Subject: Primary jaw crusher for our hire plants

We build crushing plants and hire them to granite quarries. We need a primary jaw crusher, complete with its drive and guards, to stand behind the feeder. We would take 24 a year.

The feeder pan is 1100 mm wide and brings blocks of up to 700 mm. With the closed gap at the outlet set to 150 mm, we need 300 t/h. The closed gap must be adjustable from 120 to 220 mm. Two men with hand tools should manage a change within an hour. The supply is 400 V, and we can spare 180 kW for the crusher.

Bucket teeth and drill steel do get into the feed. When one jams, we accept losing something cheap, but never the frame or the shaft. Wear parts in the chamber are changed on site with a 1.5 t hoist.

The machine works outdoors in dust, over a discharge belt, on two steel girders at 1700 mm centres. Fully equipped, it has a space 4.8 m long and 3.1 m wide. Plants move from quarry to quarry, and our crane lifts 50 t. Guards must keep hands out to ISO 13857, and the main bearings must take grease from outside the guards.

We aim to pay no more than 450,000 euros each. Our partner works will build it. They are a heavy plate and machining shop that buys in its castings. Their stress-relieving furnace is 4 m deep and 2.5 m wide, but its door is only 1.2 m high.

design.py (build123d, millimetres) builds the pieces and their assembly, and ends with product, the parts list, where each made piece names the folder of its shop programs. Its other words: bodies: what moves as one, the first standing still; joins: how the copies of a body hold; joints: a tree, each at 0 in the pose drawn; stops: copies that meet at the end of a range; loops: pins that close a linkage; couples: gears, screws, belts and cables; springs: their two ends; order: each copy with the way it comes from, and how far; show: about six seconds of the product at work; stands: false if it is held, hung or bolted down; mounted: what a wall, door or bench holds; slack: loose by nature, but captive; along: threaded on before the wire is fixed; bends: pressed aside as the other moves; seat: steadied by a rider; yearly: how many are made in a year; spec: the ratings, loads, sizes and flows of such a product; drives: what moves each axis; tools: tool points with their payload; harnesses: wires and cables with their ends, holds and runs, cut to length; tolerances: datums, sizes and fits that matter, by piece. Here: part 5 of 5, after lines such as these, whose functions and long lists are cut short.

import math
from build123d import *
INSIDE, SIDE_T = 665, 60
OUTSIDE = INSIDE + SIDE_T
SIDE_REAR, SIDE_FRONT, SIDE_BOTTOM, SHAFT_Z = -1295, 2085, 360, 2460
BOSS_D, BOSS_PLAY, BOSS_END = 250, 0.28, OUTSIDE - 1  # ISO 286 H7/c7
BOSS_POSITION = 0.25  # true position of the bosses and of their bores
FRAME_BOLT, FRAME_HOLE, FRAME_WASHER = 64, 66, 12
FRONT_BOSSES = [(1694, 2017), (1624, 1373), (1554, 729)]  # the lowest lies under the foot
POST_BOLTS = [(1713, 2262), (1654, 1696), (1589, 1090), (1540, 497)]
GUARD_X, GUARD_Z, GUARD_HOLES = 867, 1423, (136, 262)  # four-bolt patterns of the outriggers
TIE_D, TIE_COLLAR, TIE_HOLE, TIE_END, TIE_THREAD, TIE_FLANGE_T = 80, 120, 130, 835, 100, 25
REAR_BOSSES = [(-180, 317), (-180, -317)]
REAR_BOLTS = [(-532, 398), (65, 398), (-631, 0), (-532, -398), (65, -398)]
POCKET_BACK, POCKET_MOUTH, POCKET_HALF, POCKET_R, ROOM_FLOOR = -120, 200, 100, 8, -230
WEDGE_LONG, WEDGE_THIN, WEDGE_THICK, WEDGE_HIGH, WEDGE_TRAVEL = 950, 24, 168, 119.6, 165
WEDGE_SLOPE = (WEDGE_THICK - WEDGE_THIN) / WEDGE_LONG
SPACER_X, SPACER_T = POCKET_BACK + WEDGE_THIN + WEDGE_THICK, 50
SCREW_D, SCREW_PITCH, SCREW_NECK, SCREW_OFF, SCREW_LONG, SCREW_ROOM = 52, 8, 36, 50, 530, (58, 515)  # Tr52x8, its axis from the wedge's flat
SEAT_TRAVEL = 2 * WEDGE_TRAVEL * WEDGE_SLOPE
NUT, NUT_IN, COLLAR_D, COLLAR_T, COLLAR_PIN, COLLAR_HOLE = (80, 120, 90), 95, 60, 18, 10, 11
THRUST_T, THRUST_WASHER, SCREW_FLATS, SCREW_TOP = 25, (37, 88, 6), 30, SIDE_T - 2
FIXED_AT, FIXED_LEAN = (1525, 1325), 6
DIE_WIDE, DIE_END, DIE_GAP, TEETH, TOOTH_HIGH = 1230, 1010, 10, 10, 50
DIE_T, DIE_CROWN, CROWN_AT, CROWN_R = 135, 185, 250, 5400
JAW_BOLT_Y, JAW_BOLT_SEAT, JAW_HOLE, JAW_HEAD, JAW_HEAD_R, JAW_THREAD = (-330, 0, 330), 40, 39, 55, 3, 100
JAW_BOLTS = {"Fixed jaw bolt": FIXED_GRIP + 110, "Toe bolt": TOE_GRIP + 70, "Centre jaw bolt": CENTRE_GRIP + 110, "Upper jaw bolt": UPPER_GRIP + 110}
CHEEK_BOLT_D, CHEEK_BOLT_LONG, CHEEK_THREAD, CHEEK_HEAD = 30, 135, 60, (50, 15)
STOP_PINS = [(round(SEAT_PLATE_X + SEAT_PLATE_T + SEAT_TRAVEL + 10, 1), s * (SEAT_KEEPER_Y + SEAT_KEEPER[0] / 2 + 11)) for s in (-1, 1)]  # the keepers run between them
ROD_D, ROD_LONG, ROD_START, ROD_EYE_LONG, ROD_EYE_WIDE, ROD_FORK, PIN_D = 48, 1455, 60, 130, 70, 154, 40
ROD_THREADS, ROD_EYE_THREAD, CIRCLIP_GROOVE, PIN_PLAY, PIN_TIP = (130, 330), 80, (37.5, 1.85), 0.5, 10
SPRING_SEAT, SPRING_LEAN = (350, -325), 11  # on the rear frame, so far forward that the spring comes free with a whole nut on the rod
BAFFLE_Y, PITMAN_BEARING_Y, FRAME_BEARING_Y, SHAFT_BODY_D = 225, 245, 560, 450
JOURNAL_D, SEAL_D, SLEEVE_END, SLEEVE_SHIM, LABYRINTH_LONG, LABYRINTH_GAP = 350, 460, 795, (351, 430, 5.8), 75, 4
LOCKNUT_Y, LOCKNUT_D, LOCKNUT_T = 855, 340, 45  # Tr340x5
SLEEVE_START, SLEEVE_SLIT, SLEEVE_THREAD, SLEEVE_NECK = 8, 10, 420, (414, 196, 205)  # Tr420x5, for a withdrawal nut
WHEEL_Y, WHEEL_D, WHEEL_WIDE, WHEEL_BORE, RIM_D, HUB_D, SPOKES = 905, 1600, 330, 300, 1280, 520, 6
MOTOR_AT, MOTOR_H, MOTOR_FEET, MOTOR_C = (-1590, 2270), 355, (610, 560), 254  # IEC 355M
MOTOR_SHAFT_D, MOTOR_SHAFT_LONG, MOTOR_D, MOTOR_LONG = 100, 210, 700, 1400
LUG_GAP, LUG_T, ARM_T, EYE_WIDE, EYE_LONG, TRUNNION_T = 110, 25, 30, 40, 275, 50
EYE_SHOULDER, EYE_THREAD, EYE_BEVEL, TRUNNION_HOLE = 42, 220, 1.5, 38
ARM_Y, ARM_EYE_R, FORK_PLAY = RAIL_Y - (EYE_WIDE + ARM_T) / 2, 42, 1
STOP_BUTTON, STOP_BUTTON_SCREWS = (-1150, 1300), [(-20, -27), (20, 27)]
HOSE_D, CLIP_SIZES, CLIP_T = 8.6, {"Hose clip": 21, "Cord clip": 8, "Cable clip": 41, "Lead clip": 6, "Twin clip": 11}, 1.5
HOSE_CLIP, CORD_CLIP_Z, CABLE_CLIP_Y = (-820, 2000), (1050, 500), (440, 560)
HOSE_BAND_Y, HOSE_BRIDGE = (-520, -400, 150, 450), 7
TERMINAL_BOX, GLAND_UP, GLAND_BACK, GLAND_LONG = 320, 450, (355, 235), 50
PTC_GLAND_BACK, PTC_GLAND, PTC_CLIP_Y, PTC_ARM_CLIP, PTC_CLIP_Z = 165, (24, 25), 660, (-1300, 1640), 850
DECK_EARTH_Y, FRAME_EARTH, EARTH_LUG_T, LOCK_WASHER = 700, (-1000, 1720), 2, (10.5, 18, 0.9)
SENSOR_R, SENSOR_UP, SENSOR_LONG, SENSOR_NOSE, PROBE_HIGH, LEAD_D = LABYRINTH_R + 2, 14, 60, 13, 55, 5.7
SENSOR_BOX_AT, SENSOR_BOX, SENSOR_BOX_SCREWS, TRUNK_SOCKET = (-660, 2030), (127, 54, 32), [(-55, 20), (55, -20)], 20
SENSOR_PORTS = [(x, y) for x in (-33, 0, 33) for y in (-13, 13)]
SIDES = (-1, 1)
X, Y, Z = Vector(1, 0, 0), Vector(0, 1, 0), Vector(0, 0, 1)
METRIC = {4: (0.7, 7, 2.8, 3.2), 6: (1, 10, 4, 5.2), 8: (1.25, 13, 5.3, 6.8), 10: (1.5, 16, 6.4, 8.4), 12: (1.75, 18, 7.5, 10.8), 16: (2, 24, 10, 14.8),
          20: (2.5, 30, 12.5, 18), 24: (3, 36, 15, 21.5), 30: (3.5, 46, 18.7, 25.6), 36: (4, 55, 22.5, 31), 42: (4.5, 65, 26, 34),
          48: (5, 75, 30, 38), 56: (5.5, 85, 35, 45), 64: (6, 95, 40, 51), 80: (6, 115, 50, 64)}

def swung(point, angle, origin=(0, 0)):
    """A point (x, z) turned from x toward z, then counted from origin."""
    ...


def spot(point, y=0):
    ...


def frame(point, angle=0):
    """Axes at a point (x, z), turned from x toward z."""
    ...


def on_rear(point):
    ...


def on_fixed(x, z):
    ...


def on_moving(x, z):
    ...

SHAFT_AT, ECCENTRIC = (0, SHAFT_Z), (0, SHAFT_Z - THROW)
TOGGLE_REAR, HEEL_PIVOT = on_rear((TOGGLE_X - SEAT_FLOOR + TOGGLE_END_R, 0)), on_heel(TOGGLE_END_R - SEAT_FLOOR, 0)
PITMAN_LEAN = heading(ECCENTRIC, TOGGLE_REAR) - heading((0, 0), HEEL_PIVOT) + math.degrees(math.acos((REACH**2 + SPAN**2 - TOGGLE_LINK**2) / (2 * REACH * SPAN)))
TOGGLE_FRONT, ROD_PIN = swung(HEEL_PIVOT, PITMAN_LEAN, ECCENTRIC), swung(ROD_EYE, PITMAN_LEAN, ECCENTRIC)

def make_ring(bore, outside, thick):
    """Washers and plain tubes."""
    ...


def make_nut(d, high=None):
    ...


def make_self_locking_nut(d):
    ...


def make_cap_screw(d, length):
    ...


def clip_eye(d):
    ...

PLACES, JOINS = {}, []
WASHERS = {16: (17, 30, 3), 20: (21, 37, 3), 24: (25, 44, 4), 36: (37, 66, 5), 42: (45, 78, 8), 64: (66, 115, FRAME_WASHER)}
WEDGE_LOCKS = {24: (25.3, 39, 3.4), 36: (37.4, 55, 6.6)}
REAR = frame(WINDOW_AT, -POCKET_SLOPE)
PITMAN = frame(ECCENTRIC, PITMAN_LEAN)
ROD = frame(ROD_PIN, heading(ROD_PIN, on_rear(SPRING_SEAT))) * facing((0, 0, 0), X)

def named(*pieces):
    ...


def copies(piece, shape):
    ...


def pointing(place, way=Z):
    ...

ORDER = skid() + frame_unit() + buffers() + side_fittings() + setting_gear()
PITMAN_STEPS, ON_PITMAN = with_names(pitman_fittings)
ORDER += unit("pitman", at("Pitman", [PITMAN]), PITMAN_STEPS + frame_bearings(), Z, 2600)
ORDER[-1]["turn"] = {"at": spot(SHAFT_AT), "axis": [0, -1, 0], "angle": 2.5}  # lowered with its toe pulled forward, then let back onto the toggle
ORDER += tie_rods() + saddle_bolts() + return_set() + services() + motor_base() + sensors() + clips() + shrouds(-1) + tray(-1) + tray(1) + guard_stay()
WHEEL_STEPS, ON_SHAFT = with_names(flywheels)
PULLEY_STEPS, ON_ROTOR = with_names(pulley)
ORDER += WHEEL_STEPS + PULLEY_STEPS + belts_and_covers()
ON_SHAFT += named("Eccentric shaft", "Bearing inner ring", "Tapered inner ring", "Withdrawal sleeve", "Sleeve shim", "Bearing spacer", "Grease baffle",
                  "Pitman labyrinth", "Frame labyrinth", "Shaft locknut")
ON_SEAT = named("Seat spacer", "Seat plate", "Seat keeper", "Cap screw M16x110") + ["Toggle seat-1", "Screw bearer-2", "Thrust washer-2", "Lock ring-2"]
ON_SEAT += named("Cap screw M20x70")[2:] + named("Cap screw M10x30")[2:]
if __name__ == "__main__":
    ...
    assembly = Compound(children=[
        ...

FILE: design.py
        *copies("Cap screw M6x40", make_cap_screw(6, 40)),  # Cap screw M6x40
        *copies("Cap screw M10x30", make_cap_screw(10, 30)),  # Cap screw M10x30
        *copies("Cap screw M16x110", make_cap_screw(16, 110)),  # Cap screw M16x110
        *copies("Cap screw M20x70", make_cap_screw(20, 70)),  # Cap screw M20x70
        *copies("Cap screw M24x60", make_cap_screw(24, 60)),  # Cap screw M24x60
        *copies("Nut M36", make_nut(36)),  # Nut M36
        *copies("Nut M42", make_nut(42)),  # Nut M42
        *copies("Nut M48", make_nut(48)),  # Nut M48
        *copies("Nut M64", make_nut(64)),  # Nut M64
        *copies("Nut M80", make_nut(80)),  # Nut M80
        *copies("Self-locking nut M12", make_self_locking_nut(12)),  # Self-locking nut M12
        *copies("Self-locking nut M20", make_self_locking_nut(20)),  # Self-locking nut M20
        *copies("Self-locking nut M24", make_self_locking_nut(24)),  # Self-locking nut M24
        *copies("Self-locking nut M30", make_self_locking_nut(30)),  # Self-locking nut M30
        *copies("Self-locking nut M42", make_self_locking_nut(42)),  # Self-locking nut M42
        *copies("Washer M16", make_ring(*WASHERS[16])),  # Washer M16
        *copies("Washer M20", make_ring(*WASHERS[20])),  # Washer M20
        *copies("Washer M24", make_ring(*WASHERS[24])),  # Washer M24
        *copies("Washer M36", make_ring(*WASHERS[36])),  # Washer M36
        *copies("Washer M42", make_ring(*WASHERS[42])),  # Washer M42
        *copies("Washer M64", make_ring(*WASHERS[64])),  # Washer M64
        *copies("Wedge-lock washer M24", make_ring(*WEDGE_LOCKS[24])),  # Wedge-lock washer M24
        *copies("Wedge-lock washer M36", make_ring(*WEDGE_LOCKS[36])),  # Wedge-lock washer M36
    ])

PAINT, STEEL, PHOSPHATED = "#d9d7c3 paint", "steel", "blackened steel"
MADE = {
    ("structural steel S355", PAINT): [
        "Long beam", "Cross beam", "Stiffener", "Lashing lug", "Stop face", "Stop cap", "Stop cheek", "Stop tail", "Pad keeper", "Sole", "Sole packing", "Rear foot plate", "Front foot plate",
        "Tall gusset", "Short gusset", "Bracket back", "Bracket shelf", "Bracket rib", "Bracket washer", "Buffer washer", "Near side plate", "Far side plate",
        "Horseshoe", "Tie flange", "Chute spacer", "Spare spacer", "Cheek washer", "Grease block", "Toggle keeper", "Seat keeper", "Hanger base", "Hanger seat",
        "Hanger rib", "Rod eye", "Spring guide", "End cap", "Motor rail", "Pivot lug", "Trunnion lug", "Motor deck", "Base arm", "Eye cheek", "Base web", "Deck tube",
        "Pivot boss", "Pulley washer"],
    ("structural steel S355", "black paint"): ["Window cover"],
    ("structural steel S355", PHOSPHATED): ["Lock ring", "Grease baffle"],
    ("structural steel S355", STEEL): ["Sleeve shim", "Locating ring"],
    ("mild steel S235", PAINT): [
        "Rod flap", "Flap bar", "Outrigger plate", "Outrigger", "Outrigger flange", "Guard lug", "Short guard lug", "Guard tab", "Wheel guard band", "Wheel guard back",
        "Wheel hood back", "Belt hood back", "Seam flange",
        "Wheel guard rim", "Wheel guard hub", "Belt guard band", "Belt guard back", "Belt guard cover", "Cover rib", "Back rib", "Shaft shroud", "Guard eye", "Guard stay", "Sensor holder"],
    ("cast steel", PAINT): ["Front frame", "Rear frame", "Pitman", "Bearing housing"],  # G20Mn5, normalised
    # dies, protection plate and cheeks are austenitic manganese steel with 14% Mn
    ("cast steel", "dark grey paint"): ["Fixed die", "Moving die", "Protection plate"],
    ("cast steel", "#cfcdb8 paint"): ["Near upper cheek", "Far upper cheek", "Near lower cheek", "Far lower cheek"],
    ("cast iron GJL-300", PAINT): ["Plain flywheel", "Grooved flywheel"],
    ("alloy steel 34CrNiMo6", STEEL): ["Eccentric shaft"],
    ("alloy steel 42CrMo4", PAINT): ["Tie rod", "Tension rod", "Cheek bolt"],
    # what lies behind the toggle is heat-treated, so that the toggle gives first
    ("alloy steel 42CrMo4", PHOSPHATED): [
        "Toggle seat", "Seat plate", "Seat spacer", "Setting wedge", "Setting screw", "Fixed jaw bolt", "Toe bolt", "Centre jaw bolt", "Upper jaw bolt", "Rod pin", "Pivot pin", "Eye pin"],
    ("steel C45", PAINT): ["Pitman cover", "Locating cover", "Floating cover", "Pitman labyrinth", "Frame labyrinth", "Bearing spacer", "Toggle plate", "Screw bearer", "Trunnion", "Tension eye"],
    ("steel C45", PHOSPHATED): ["Lower wedge", "Centre wedge", "Upper wedge", "Tightening wedge", "Spring cup", "Guide plate", "Screw collar", "Motor pulley"],
    ("steel C45", STEEL): ["Withdrawal sleeve"],
    ("spring steel", PAINT): ["Return spring"],
    ("bronze CuSn12", "bronze"): ["Setting nut", "Thrust washer"],
    ("PA6 cast", "black plastic"): ["Rod bush"],
    ("rubber NR", "black rubber"): ["Pad", "Dust flap"],
    ("rubber NR", PAINT): ["Buffer"],
}


def thread(male, d, start, end, pitch=None):
    start, end = ((0, 0, p) if isinstance(p, (int, float)) else p for p in (start, end))
    return {"male": male, "d": d, "pitch": pitch or METRIC[d][0], "from": list(start), "to": list(end)}


def bought(name, material, finish, grams, *threads, **more):
    return {"bought": name, "material": material, "finish": finish, "grams": grams, **({"threads": list(threads)} if threads else {}), **more}


ROLLER_BEARING = "spherical roller bearing 23180 C3, 400 x 650 x 200, 4650 kN"
TAPER_BORE_BEARING = "spherical roller bearing 23180 K C3, 400 x 650 x 200, bore 1 : 12, 4650 kN"
MOTOR = "large IEC foot motor 355M B3, 160 kW, 6 poles, 990 rpm, 400 V delta, roller bearing for a belt drive, with thermal protection by 3 PTC thermistors"
SHACKLE, STOP_STATION = "screw pin bow shackle 25 t", "emergency stop box with M20 gland, 40 mm mushroom head, 2 NC for the 24 V safety relay, IP65"
PROBE = "bearing thermometer Pt100, sprung tip 6 x {}, M10x1, transmitter 24 V, 4 to 20 mA, plug M12"
# Bolts are of class 10.9; those without lock nut or lock washer are set with thread-locker
STANDARDS = {"Bolt": "ISO4017", "Nut": "ISO4032", "Locknut": "ISO4035", "Self-locking nut": "ISO7040", "Washer": "ISO7089", "Cap screw": "ISO4762"}
PIECES = {piece: {"folder": piece.lower().replace(" ", "_"), "material": material, "finish": finish} for (material, finish), pieces in MADE.items() for piece in pieces}
PIECES |= {f"{kind} {size}": {"bought": f"{STANDARDS[kind]} {size}", "finish": PAINT} for kind, _, size in (piece.rpartition(" ") for piece in PLACES) if kind in STANDARDS}
PIECES |= {f"Bolt M64x{length}": bought(f"hexagon bolt M64 x {length}, class 10.9", "alloy steel 42CrMo4", PAINT, 2400 + 24 * length, thread(True, 64, -length, 140 - length)) for length in (180, 220, 250)}
PIECES |= {f"Wedge-lock washer M{d}": bought(f"pair of wedge-lock washers DIN 25201 for M{d}", "alloy steel 42CrMo4", "zinc steel", grams) for d, grams in zip(WEDGE_LOCKS, (16, 56))}
PIECES |= {clip: bought(f"one-screw band clip {d}, 15 wide, for M6", "zinc steel", "zinc steel", grams) for (clip, d), grams in zip(CLIP_SIZES.items(), (21, 12, 34, 11, 14))}
PIECES |= {
    "Nut M64": bought("hexagon nut M64, class 10", "alloy steel 42CrMo4", PAINT, 1980, thread(False, 64, 0, 51)),
    "Nut M80": bought("hexagon nut M80 x 6, class 10", "alloy steel 42CrMo4", PAINT, 3440, thread(False, 80, 0, 64)),
    "Washer M64": bought("hardened washer 66 x 115 x 12", "steel C45", PAINT, 650),
    "Stop pin": bought("spring pin ISO 8752 20 x 60", "spring steel", "blackened steel", 90),
    "Foot pin": bought("spring pin ISO 8752 30 x 90", "spring steel", "blackened steel", 310),
    "Collar pin": bought("spring pin ISO 8752 10 x 60", "spring steel", "blackened steel", 22),
    "End pin": bought("spring pin ISO 8752 10 x 55", "spring steel", "blackened steel", 20),
    "Eye bush": bought("plain bush ISO 4379 C 40 x 50 x 60, bronze, with a grease hole", "bronze CuSn12", "bronze", 370),
    "Circlip": bought("shaft circlip DIN 471 40 x 1.75, groove 37.5 x 1.85", "spring steel", "blackened spring steel", 6),
    "Die spring": bought("disc spring stack, 10 x DIN 2093 A 71 x 36 x 4, 20500 N", "spring steel", "blackened steel", 920),
    "Shackle bow": bought(SHACKLE, "steel C45", "zinc steel", 9400, thread(False, 50, -84, -37, 5)),
    "Shackle pin": bought(SHACKLE, "alloy steel 42CrMo4", "#8e2f36 paint", 3400, thread(True, 50, -87, -37, 5)),
    "Lifting eye": bought("eye bolt DIN580 M56, 11500 kg", "mild steel S235", "zinc steel", 8500, thread(True, 56, -78, 0)),
    "Bearing outer ring": bought(ROLLER_BEARING, "bearing steel 100Cr6", "ground steel", 88000),
    "Bearing inner ring": bought(ROLLER_BEARING, "bearing steel 100Cr6", "ground steel", 172000),
    "Frame outer ring": bought(TAPER_BORE_BEARING, "bearing steel 100Cr6", "ground steel", 88000),
    "Tapered inner ring": bought(TAPER_BORE_BEARING, "bearing steel 100Cr6", "ground steel", 164000),
    "Shaft locknut": bought("split bearing locknut HMS 3068 with clamping screw, Tr340x5", "steel C45", STEEL, 12000, thread(False, LOCKNUT_D, 0, LOCKNUT_T, 5)),
    "Flywheel key": bought("parallel key DIN6885 A 70 x 36 x 280", "steel C45", STEEL, 5200),
    "Thrust bearing": bought("thrust ball bearing 51210, 50 x 78 x 22", "bearing steel 100Cr6", "ground steel", 370),
    "Belt": bought("V-belt SPC, 22 x 18, datum length 6500", "rubber", "black rubber", 2400),
    "Motor housing": bought(MOTOR, "cast iron", "grey paint", 1090000),
    "Motor cowl": bought(MOTOR, "mild steel", "grey paint", 45000),
    "Motor shaft": bought(MOTOR, "steel C45", STEEL, 465000, thread(False, 24, MOTOR_SHAFT_LONG, MOTOR_SHAFT_LONG - 50)),
    "Grease nipple": bought("straight cone-head grease nipple, thread M10x1", "zinc steel", PAINT, 6, thread(True, 10, -5.5, 0, 1)),
    "Hose adapter": bought("grease hose fitting M10x1, straight", "zinc steel", PAINT, 38, thread(True, 10, -7, 0, 1)),
    "Hose band": bought("worm-drive band clip 70 to 90, with a bridge for a cable tie", "zinc steel", "zinc steel", 42),
    "Lock washer": bought("serrated lock washer DIN 6798 A 10.5", "spring steel", "zinc steel", 1.2),
    "Port plug": bought("screw plug DIN 910 M10x1", "zinc steel", "zinc steel", 12, thread(True, 10, -8, 0, 1)),
    "Guard mesh": bought("welded wire mesh, 30 x 30 clear, wire 3", "mild steel S235", PAINT, 6400),
    "Stop box": bought(STOP_STATION, "ABS", "grey plastic", 80),
    "Stop lid": bought(STOP_STATION, "ABS", "yellow plastic", 54),
    "Stop button": bought(STOP_STATION, "PA6", "red plastic", 14),
    "Long probe": bought(PROBE.format(145), "stainless steel", "stainless", 95, thread(True, 10, -10, 0, 1)),
    "Short probe": bought(PROBE.format(75), "stainless steel", "stainless", 85, thread(True, 10, -10, 0, 1)),
    "Speed sensor": bought("inductive pulse pick-up M12x1 x 60, range 4, PNP 24 V, plug M12", "brass, nickel plated", "nickel", 28, thread(True, 12, 5, 42, 1)),
    "Sensor nut": bought("thin nut M12x1, 17 across flats", "brass, nickel plated", "nickel", 4.6, thread(False, 12, 0, 4, 1)),
    "Sensor box": bought("passive distribution box, 6 sockets M12, 1 plug M23, 24 V, IP67", "PA6", "black plastic", 210),
}
for piece, length in JAW_BOLTS.items():
    PIECES[piece]["threads"] = [thread(True, 36, -length, JAW_THREAD - length)]
PIECES["Cheek bolt"]["threads"] = [thread(True, CHEEK_BOLT_D, -CHEEK_BOLT_LONG, CHEEK_THREAD - CHEEK_BOLT_LONG)]
PIECES["Withdrawal sleeve"]["threads"] = [thread(True, SLEEVE_THREAD, SLEEVE_END - FRAME_BEARING_Y, SLEEVE_NECK[2], 5)]
PIECES["Tie rod"]["threads"] = [thread(True, TIE_D, s * TIE_END, s * (TIE_END - TIE_THREAD)) for s in SIDES]
PIECES["Eccentric shaft"]["threads"] = [thread(True, LOCKNUT_D, s * WHEEL_Y, s * (LOCKNUT_Y - 5), 5) for s in SIDES]
PIECES["Setting screw"]["threads"] = [thread(True, SCREW_D, -SCREW_LONG, -THRUST_T - 2 * SCREW_PITCH, SCREW_PITCH)]
PIECES["Setting nut"]["threads"] = [thread(False, SCREW_D, (0, -NUT[1] / 2, 0), (0, NUT[1] / 2, 0), SCREW_PITCH)]
PIECES["Tension rod"]["threads"] = [thread(True, ROD_D, 0, ROD_THREADS[0]), thread(True, ROD_D, ROD_LONG - ROD_THREADS[1], ROD_LONG)]
PIECES["Tension eye"]["threads"] = [thread(True, 36, (EYE_LONG, 0, 0), (EYE_LONG - EYE_THREAD, 0, 0))]
PIECES["Rod eye"]["threads"] = [thread(False, ROD_D, (ROD_EYE_LONG, 0, 0), (ROD_EYE_LONG - ROD_EYE_THREAD, 0, 0))]


def end_on(piece, number, by, point, way):
    place = PLACES[piece][number - 1]
    return {"on": f"{piece}-{number}", "by": by, "at": list((place * Pos(point)).position), "out": pointing(place, way)}


def clipped(clip, number):
    place = PLACES[clip][number - 1] * Pos(spot(clip_eye(CLIP_SIZES[clip])))
    return {"by": f"{clip}-{number}", "at": list(place.position), "along": pointing(place, Y)}


def tied(band, bundle):
    place = PLACES["Hose band"][band - 1] * Pos(0, 0, (TIE_D + bundle) / 2 + HOSE_BRIDGE)
    return {"tie": f"Hose band-{band}", "at": list(place.position), "along": list(Y)}


def to_cabinet(x, y):
    return {"by": "open", "at": [x, y, 60], "out": list(Z)}


def grease_hoses():
    """From the block along the rear tie rod to the four bearings, near side first."""
    bearings = list(enumerate(zip((3, 1, 2, 4), (715, 710, 740, 715)), 1))
    ends = {f"block{k}": end_on("Hose adapter", 4 + k, "fitting", 30 * Z, Z) for k, _ in bearings}
    ends |= {f"bearing{k}": end_on("Hose adapter", adapter, "fitting", 30 * Z, Z) for k, (adapter, _) in bearings}
    ties = {f"tie{k}": tied(k, bundle) for k, bundle in enumerate((21, 18, 18, 9), 1)}
    runs = [{"via": ["clip", 530, [-760, -620, 2230], [-670, -605, 2385], "tie1"], "cover": "ties"}, ["tie1", 120, "tie2", 551, "tie3", 301, "tie4"]]
    runs += [run for k, (_, length) in bearings for run in ([f"block{k}", 540 - 30 * k, [-1120, -660, 1800 + 10 * k], [-980, -625, 1930], "clip"], [f"tie{k}", length, f"bearing{k}"])]
    return {"name": "Grease hoses", "ends": ends, "holds": {"clip": clipped("Hose clip", 1)} | ties, "runs": runs,
            "cables": [{"kind": "black grease hose 8.6x4", "d": HOSE_D, "from": f"block{k}", "to": f"bearing{k}"} for k, _ in bearings]}


def motor_cable(k):
    """Carries one end of each winding, down the far arm of the motor base."""
    y = ARM_Y + SIDES[k - 1] * (ARM_T + CLIP_SIZES["Cable clip"] + 2) / 2
    cores = [[f"{phase}{k}", f"{phase}{k}", f"{phase}{k}", colour, 167] for phase, colour in zip("UVW", ("brown", "black", "grey"))]
    return {"name": f"Motor cable {k}",
            "ends": {"motor": end_on("Motor housing", 1, "lead", (TERMINAL_BOX / 2 + GLAND_LONG, GLAND_UP, -GLAND_BACK[k - 1]), X), "starter": to_cabinet(-1440, y)},
            "holds": {"clip": clipped("Cable clip", k), "strap": {"tie": "Base arm-2", "at": [-1595, y, 1560], "along": [0.707, 0, -0.707]}},
            "runs": [["motor", 970, "clip", 560, "strap", 1530, [-1470, y, 1380], "starter"]],
            "cables": [{"kind": "4x95 cable", "d": CLIP_SIZES["Cable clip"], "from": "starter", "to": "motor", "cores": cores + [["PE", "PE", "PE", "green-yellow", 0]]}]}


def thermistor_cord():
    cores = [[net, pin, pin, colour, 0.01] for net, pin, colour in (("PTC1", "TP1", "brown"), ("PTC2", "TP2", "white"))]
    return {"name": "Thermistor cord",
            "ends": {"motor": end_on("Motor housing", 1, "lead", (TERMINAL_BOX / 2 + PTC_GLAND[1], GLAND_UP, -PTC_GLAND_BACK), X), "relay": to_cabinet(SIDE_REAR - 40, INSIDE - 20)},
            "holds": {name: clipped("Lead clip", k) for k, name in enumerate(("deck", "arm", "frame"), 2)},
            "runs": [["motor", 965, "deck", 860, [-1870, 630, 1770], [-1400, 490, 1740], "arm", 880, [-1335, 640, 1450], [-1335, 700, 1100], "frame", 800, "relay"]],
            "cables": [{"kind": "2x0.5 screened cable", "d": LEAD_D, "from": "relay", "to": "motor", "cores": cores}]}


def stop_cord():
    cores = [[net, pin, pin, colour, 0.1] for net, pin, colour in (("S11", "11", "brown"), ("S12", "12", "black"), ("S21", "21", "grey"), ("S22", "22", "blue"))]
    return {"name": "Stop cord", "ends": {"button": end_on("Stop box", 1, "lead", (0, -60, 13.5), -Y), "relay": to_cabinet(SIDE_REAR, INSIDE - 20)},
            "holds": {"upper": clipped("Cord clip", 1), "lower": clipped("Cord clip", 2)},
            "runs": [["button", 335, [SIDE_REAR - 15, OUTSIDE + 5, 1165], "upper", 551, "lower", 443, "relay"]],
            "cables": [{"kind": "4x1.5 cable", "d": CLIP_SIZES["Cord clip"], "from": "relay", "to": "button", "cores": cores}]}


def sensor_leads():
    """From the four bearings, near side first, and from the speed sensor to the box."""
    probes = (("Short probe", 1), ("Long probe", 1), ("Long probe", 2), ("Short probe", 2))
    ends = {f"sensor{k}": end_on(*probe, "M12 4", PROBE_HIGH * Z, Z) for k, probe in enumerate(probes, 1)} | {"sensor5": end_on("Speed sensor", 1, "M12 4", SENSOR_LONG * Z, Z)}
    ends |= {f"port{k}": end_on("Sensor box", 1, "M12 4", (x, y, SENSOR_BOX[2]), Z) for k, (x, y) in enumerate(SENSOR_PORTS) if k}
    ends = {name: end | {"keyed": f"numbered sleeve {name[-1]}"} for name, end in ends.items()}
    holds = {f"tie{k}": tied(len(HOSE_BAND_Y) + k, bundle) for k, bundle in enumerate((6, 10, 12), 1)} | {"top": clipped("Lead clip", 1), "twin": clipped("Twin clip", 1)}
    holds["fork"] = {"at": list(Vector(holds["twin"]["at"]) - 50 * Z), "along": list(Z)}
    runs = [["sensor1", 560, "tie1", 365, "tie2", 605, "tie3", 335, "port1"], ["sensor2", 660, "tie2"], ["sensor3", 660, "tie3", 360, "port2"], ["tie3", 340, "port3"],
            ["sensor4", 565, [-505, 635, 2480], "twin", 50, "fork", 265, "port4"], ["fork", 240, "port5"],
            ["sensor5", 290, [-530, 839, SHAFT_Z], "top", 315, [-545, 652, 2464], [-508, 652, 2420], "twin"]]
    cores = [[(f"T{k}", "2", "white")] for k in range(1, 5)] + [[("0V", "3", "blue"), ("SPEED", "4", "black")]]
    return {"name": "Sensor leads", "after": "Hose band-1", "ends": ends, "holds": holds, "runs": runs,
            "cables": [{"kind": "4x0.34 screened robot cable", "d": LEAD_D, "from": f"port{k}", "to": f"sensor{k}",
                        "cores": [[net, pin, pin, colour, 0.02] for net, pin, colour in [("+24V", "1", "brown"), *some]]} for k, some in enumerate(cores, 1)]}


def sensor_trunk():
    pins = (("+24V", "19", "brown"), ("0V", "6", "blue"), ("T1", "7", "white"), ("T2", "4", "green"), ("T3", "8", "yellow"), ("T4", "14", "grey"), ("SPEED", "17", "pink"))
    socket = end_on("Sensor box", 1, "M23 19", (-SENSOR_BOX[0] / 2 - TRUNK_SOCKET, 0, SENSOR_BOX[2] / 2), -X)
    return {"name": "Sensor trunk", "ends": {"box": socket, "controller": to_cabinet(SIDE_REAR, INSIDE - 60)},
            "holds": {f"clip{k}": clipped("Cord clip", len(CORD_CLIP_Z) + k) for k in (1, 2, 3)},
            "runs": [["box", 410, "clip1", 345, "clip2", 560, [-1283, 657, 1250], "clip3", 850, "controller"]],
            "cables": [{"kind": "8x0.5 screened cable", "d": CLIP_SIZES["Cord clip"], "from": "controller", "to": "box", "cores": [[net, pin, pin, colour, 0.1] for net, pin, colour in pins]}]}


def earth_strap():
    """Bonds the frame to the motor's earth across the pins of the motor base."""
    under_head = -EARTH_LUG_T * Z
    return {"name": "Earth strap", "ends": {"deck": end_on("Bolt M10x20", 1, "ring M10", under_head, -Y), "frame": end_on("Bolt M10x20", 2, "ring M10", under_head, X)},
            "runs": [["deck", 400, "frame"]], "wires": [["PE", "deck.1", "frame.1", "25 mm2 green-yellow"]]}


def joint(name, kind, on, point, axis, y=0, **more):
    return {"name": name, "type": kind, "on": on, "moves": name, "at": spot(point, y), "axis": list(axis)} | more


def boss_fits(points, size, joint_face, y):
    """The bosses of one side, or their bores, are cut in one set-up and measured from the joint face and the first two of them."""
    rims = [spot((x + BOSS_D / 2, z), y) for x, z in points]
    return {"datums": [joint_face, *rims[:2]], "features": [{"at": rim, "size": size, "position": BOSS_POSITION} for rim in rims]}


def frame_tolerances():
    bores, fits = FRONT_BOSSES + [on_rear(p) for p in REAR_BOSSES], {}
    for s, side in zip(SIDES, ("Near", "Far")):
        fits[f"{side} side plate"] = boss_fits(bores, "H7", spot((GUARD_X, GUARD_Z)), s * SIDE_T / 2)
    for piece, bosses, (x, z) in (("Front frame", FRONT_BOSSES, POST_BOLTS[1]), ("Rear frame", REAR_BOSSES, REAR_BOLTS[0])):
        near, far = [boss_fits(bosses, "h7", (x + FRAME_BOLT, s * INSIDE, z), s * (INSIDE + SIDE_T / 2)) for s in SIDES]
        fits[piece] = near | {"features": near["features"] + far["features"]}
    return fits


FAR_SCREW, WEDGE_FACES, NEAR_SCREW = [on_rear((x, 0)) for x in (POCKET_BACK + SCREW_OFF, (POCKET_BACK + SPACER_X) / 2, SPACER_X - SCREW_OFF)]
SLANT_TRAVEL = math.hypot(2 * WEDGE_TRAVEL, SEAT_TRAVEL)
CRUSHING_FORCE, BITE = 3700000, spot(swung(on_moving(DIE_T, -DIE_END / 2), PITMAN_LEAN, ECCENTRIC))

product = {
    "name": "Primary jaw crusher 1250 x 950",
    "yearly": 24,
    "pieces": PIECES,
    "bodies": {
        "frame": named("Long beam"),  # it floats on the rubber, and its motor base swings by BASE_SWING once the eye bolts' nuts are slackened
        "shaft": ON_SHAFT,
        "pitman": ["Pitman-1", "Rod pin-1", "Circlip-1"] + [name for name in ON_PITMAN if name not in ON_SHAFT],
        "toggle": ["Toggle plate-1"],
        "tension rod": named("Rod eye", "Eye bush", "Tension rod", "Spring guide", "Thrust bearing", "Nut M48") + ["Grease nipple-2"],
        "rotor": ["Motor shaft-1"] + ON_ROTOR,
        "seat": ON_SEAT,
        "far wedge": ["Setting wedge-1", "Setting nut-1"],
        "near wedge": ["Setting wedge-2", "Setting nut-2"],
        "far screw": ["Setting screw-1", "Screw collar-1", "Collar pin-1", "End pin-1"],
        "near screw": ["Setting screw-2", "Screw collar-2", "Collar pin-2", "End pin-2"],
        "stop button": ["Stop button-1"],
        **{f"shackle {k}": [f"Shackle bow-{k}", f"Shackle pin-{k}"] for k in range(1, 5)},
    },
    "joins": JOINS,
    "joints": [
        joint("shaft", "hinge", "frame", SHAFT_AT, Y),
        joint("far wedge", "slide", "frame", FAR_SCREW, -Y, range=[-WEDGE_TRAVEL, WEDGE_TRAVEL]),
        joint("wedge faces", "slide", "far wedge", WEDGE_FACES, pointing(REAR, Vector(WEDGE_SLOPE, 1, 0).normalized()), moves="near wedge", range=[-SLANT_TRAVEL, SLANT_TRAVEL]),
        joint("near wedge", "slide", "near wedge", NEAR_SCREW, -Y, moves="seat", range=[-WEDGE_TRAVEL, WEDGE_TRAVEL]),  # both wedges in: setting 100, both out: 250
        joint("toggle", "hinge", "seat", TOGGLE_REAR, Y),  # each rolling end is a hinge at its centre of curvature
        joint("pitman", "hinge", "toggle", TOGGLE_FRONT, Y),
        joint("tension rod", "hinge", "pitman", ROD_PIN, Y),
        joint("rotor", "hinge", "frame", MOTOR_AT, Y, WHEEL_Y),
        joint("far screw", "hinge", "frame", FAR_SCREW, Y, INSIDE, holds_by=["Lock ring-1", "Screw collar-1"]),
        joint("near screw", "hinge", "seat", NEAR_SCREW, -Y, -INSIDE, holds_by=["Lock ring-2", "Screw collar-2"]),
        joint("stop button", "slide", "frame", STOP_BUTTON, -Y, OUTSIDE + 92, range=[0, 5]),
        *[{"name": f"shackle {k + 1}", "type": "hinge", "on": "frame", "moves": f"shackle {k + 1}", "at": list(place.position), "axis": list(Y), "slack": True}
          for k, place in enumerate(PLACES["Shackle pin"])],
    ],
    "stops": [
        {"joint": "far wedge", "at": -WEDGE_TRAVEL, "between": ["Setting wedge-1", "Setting screw-1"]},
        {"joint": "far wedge", "at": WEDGE_TRAVEL, "between": ["Setting nut-1", "End pin-1"]},
        {"joint": "near wedge", "at": -WEDGE_TRAVEL, "between": ["Setting wedge-2", "Setting screw-2"]},
        {"joint": "near wedge", "at": WEDGE_TRAVEL, "between": ["Setting nut-2", "End pin-2"]},
    ],
    "loops": [
        {"between": ["pitman", "shaft"], "at": spot(ECCENTRIC), "axis": list(Y)},
        {"between": ["tension rod", "frame"], "type": "slot", "at": spot(on_rear(SPRING_SEAT)), "axis": list(Y), "along": pointing(ROD)},
        {"between": ["seat", "frame"], "type": "slot", "at": spot(on_rear((STOP_PINS[0][0], 0))), "axis": pointing(REAR), "along": pointing(REAR, X)},
    ],
    "couples": [
        {"follows": "rotor", "drive": "shaft", "between": ["Motor pulley-1", "Grooved flywheel-1"], "belt": "Belt-1"},  # and nine more beside it
        # a spanner turns each screw, and its wedge follows
        {"follows": "far screw", "drive": "far wedge", "ratio": 360 / SCREW_PITCH, "between": ["Setting screw-1", "Setting nut-1"]},
        {"follows": "near screw", "drive": "near wedge", "ratio": 360 / SCREW_PITCH, "between": ["Setting screw-2", "Setting nut-2"]},
    ],
    "bends": [["Dust flap-1", "Toggle plate-1"]],
    "springs": [{"copy": "Return spring-1", "from": ["frame", spot(on_rear(SPRING_SEAT))], "to": ["tension rod", list(PLACES["Spring guide"][0].position)]}],
    # 1543 N m at 990 rpm through 355 : 1590 belts
    "drives": [{"joint": "shaft", "by": ["Motor housing-1", "Motor shaft-1"], "rated": 6700, "peak": 16000, "speed": 1325, "brake": False}],
    "tools": [{"on": "Moving die-1", "at": BITE, "payload_kg": 1200}],  # half a chamber of rock
    # The control cabinet stands apart, and its five cables come up inside the skid.
    # 400 V, 3 phases, 290 A from its isolator, breaker and star-delta starter: two cables 4x95 to the motor, 167 A in each winding.
    # 2.5 V from its thermistor relay, which drops the starter: one screened cable 2x0.5 to the three thermistors in the motor's windings.
    # 24 V, 0.1 A from its safety relay, which drops the starter: one cable 4x1.5 to the two contacts of the stop button.
    # 24 V, 0.1 A from its controller: one screened cable 8x0.5 to the sensor box, and from there a lead to each of the four bearing
    # thermometers (4 to 20 mA inputs, stop at 80 C) and to the speed sensor (counter input, 2 pulses a turn, stops the feed under 200 rpm).
    "harnesses": [grease_hoses(), motor_cable(1), motor_cable(2), thermistor_cord(), earth_strap(), stop_cord(), sensor_leads(), sensor_trunk()],
    "order": ORDER,
    "stands": False,
    "mounted": named("Long beam"),  # twelve bolts M24 hold the skid on the plant's steelwork, over the discharge chute
    "tolerances": frame_tolerances(),
    "show": [
        {"move": {"far wedge": WEDGE_TRAVEL, "near wedge": WEDGE_TRAVEL}, "seconds": 1.5},
        {"move": {"shaft": 1080}, "seconds": 4.5, "steady": True},
    ],
    "spec": {
        "size": [4340, 2780, 3400],
        "grams": 43910000,  # equipped with motor, base and guards; without grease
        "mates": [["Motor pulley-1", "keyed hub 100", spot(MOTOR_AT, WHEEL_Y), list(-Y)]],
        "loads": [  # crushing force at the middle of the lower dies, and the motor's breakdown torque
            {"on": "Moving die-1", "newtons": CRUSHING_FORCE, "way": pointing(PITMAN, -X), "at": BITE},
            {"on": "Fixed die-1", "newtons": CRUSHING_FORCE, "way": pointing(frame(FIXED_AT, -FIXED_LEAN), X), "at": spot(on_fixed(DIE_T, -DIE_END / 2))},
            {"joint": "shaft", "newton_metres": 16000},
        ],
        "work": [
            {"drive": "shaft", "by": "motor", "out": "toggle", "travel": 4.7, "rated": 6700000},
            {"drive": "far screw", "by": "arm", "out": "far wedge", "travel": 2 * WEDGE_TRAVEL},
        ],
        "volts": 400,
        "watts": 160000,
    },
}
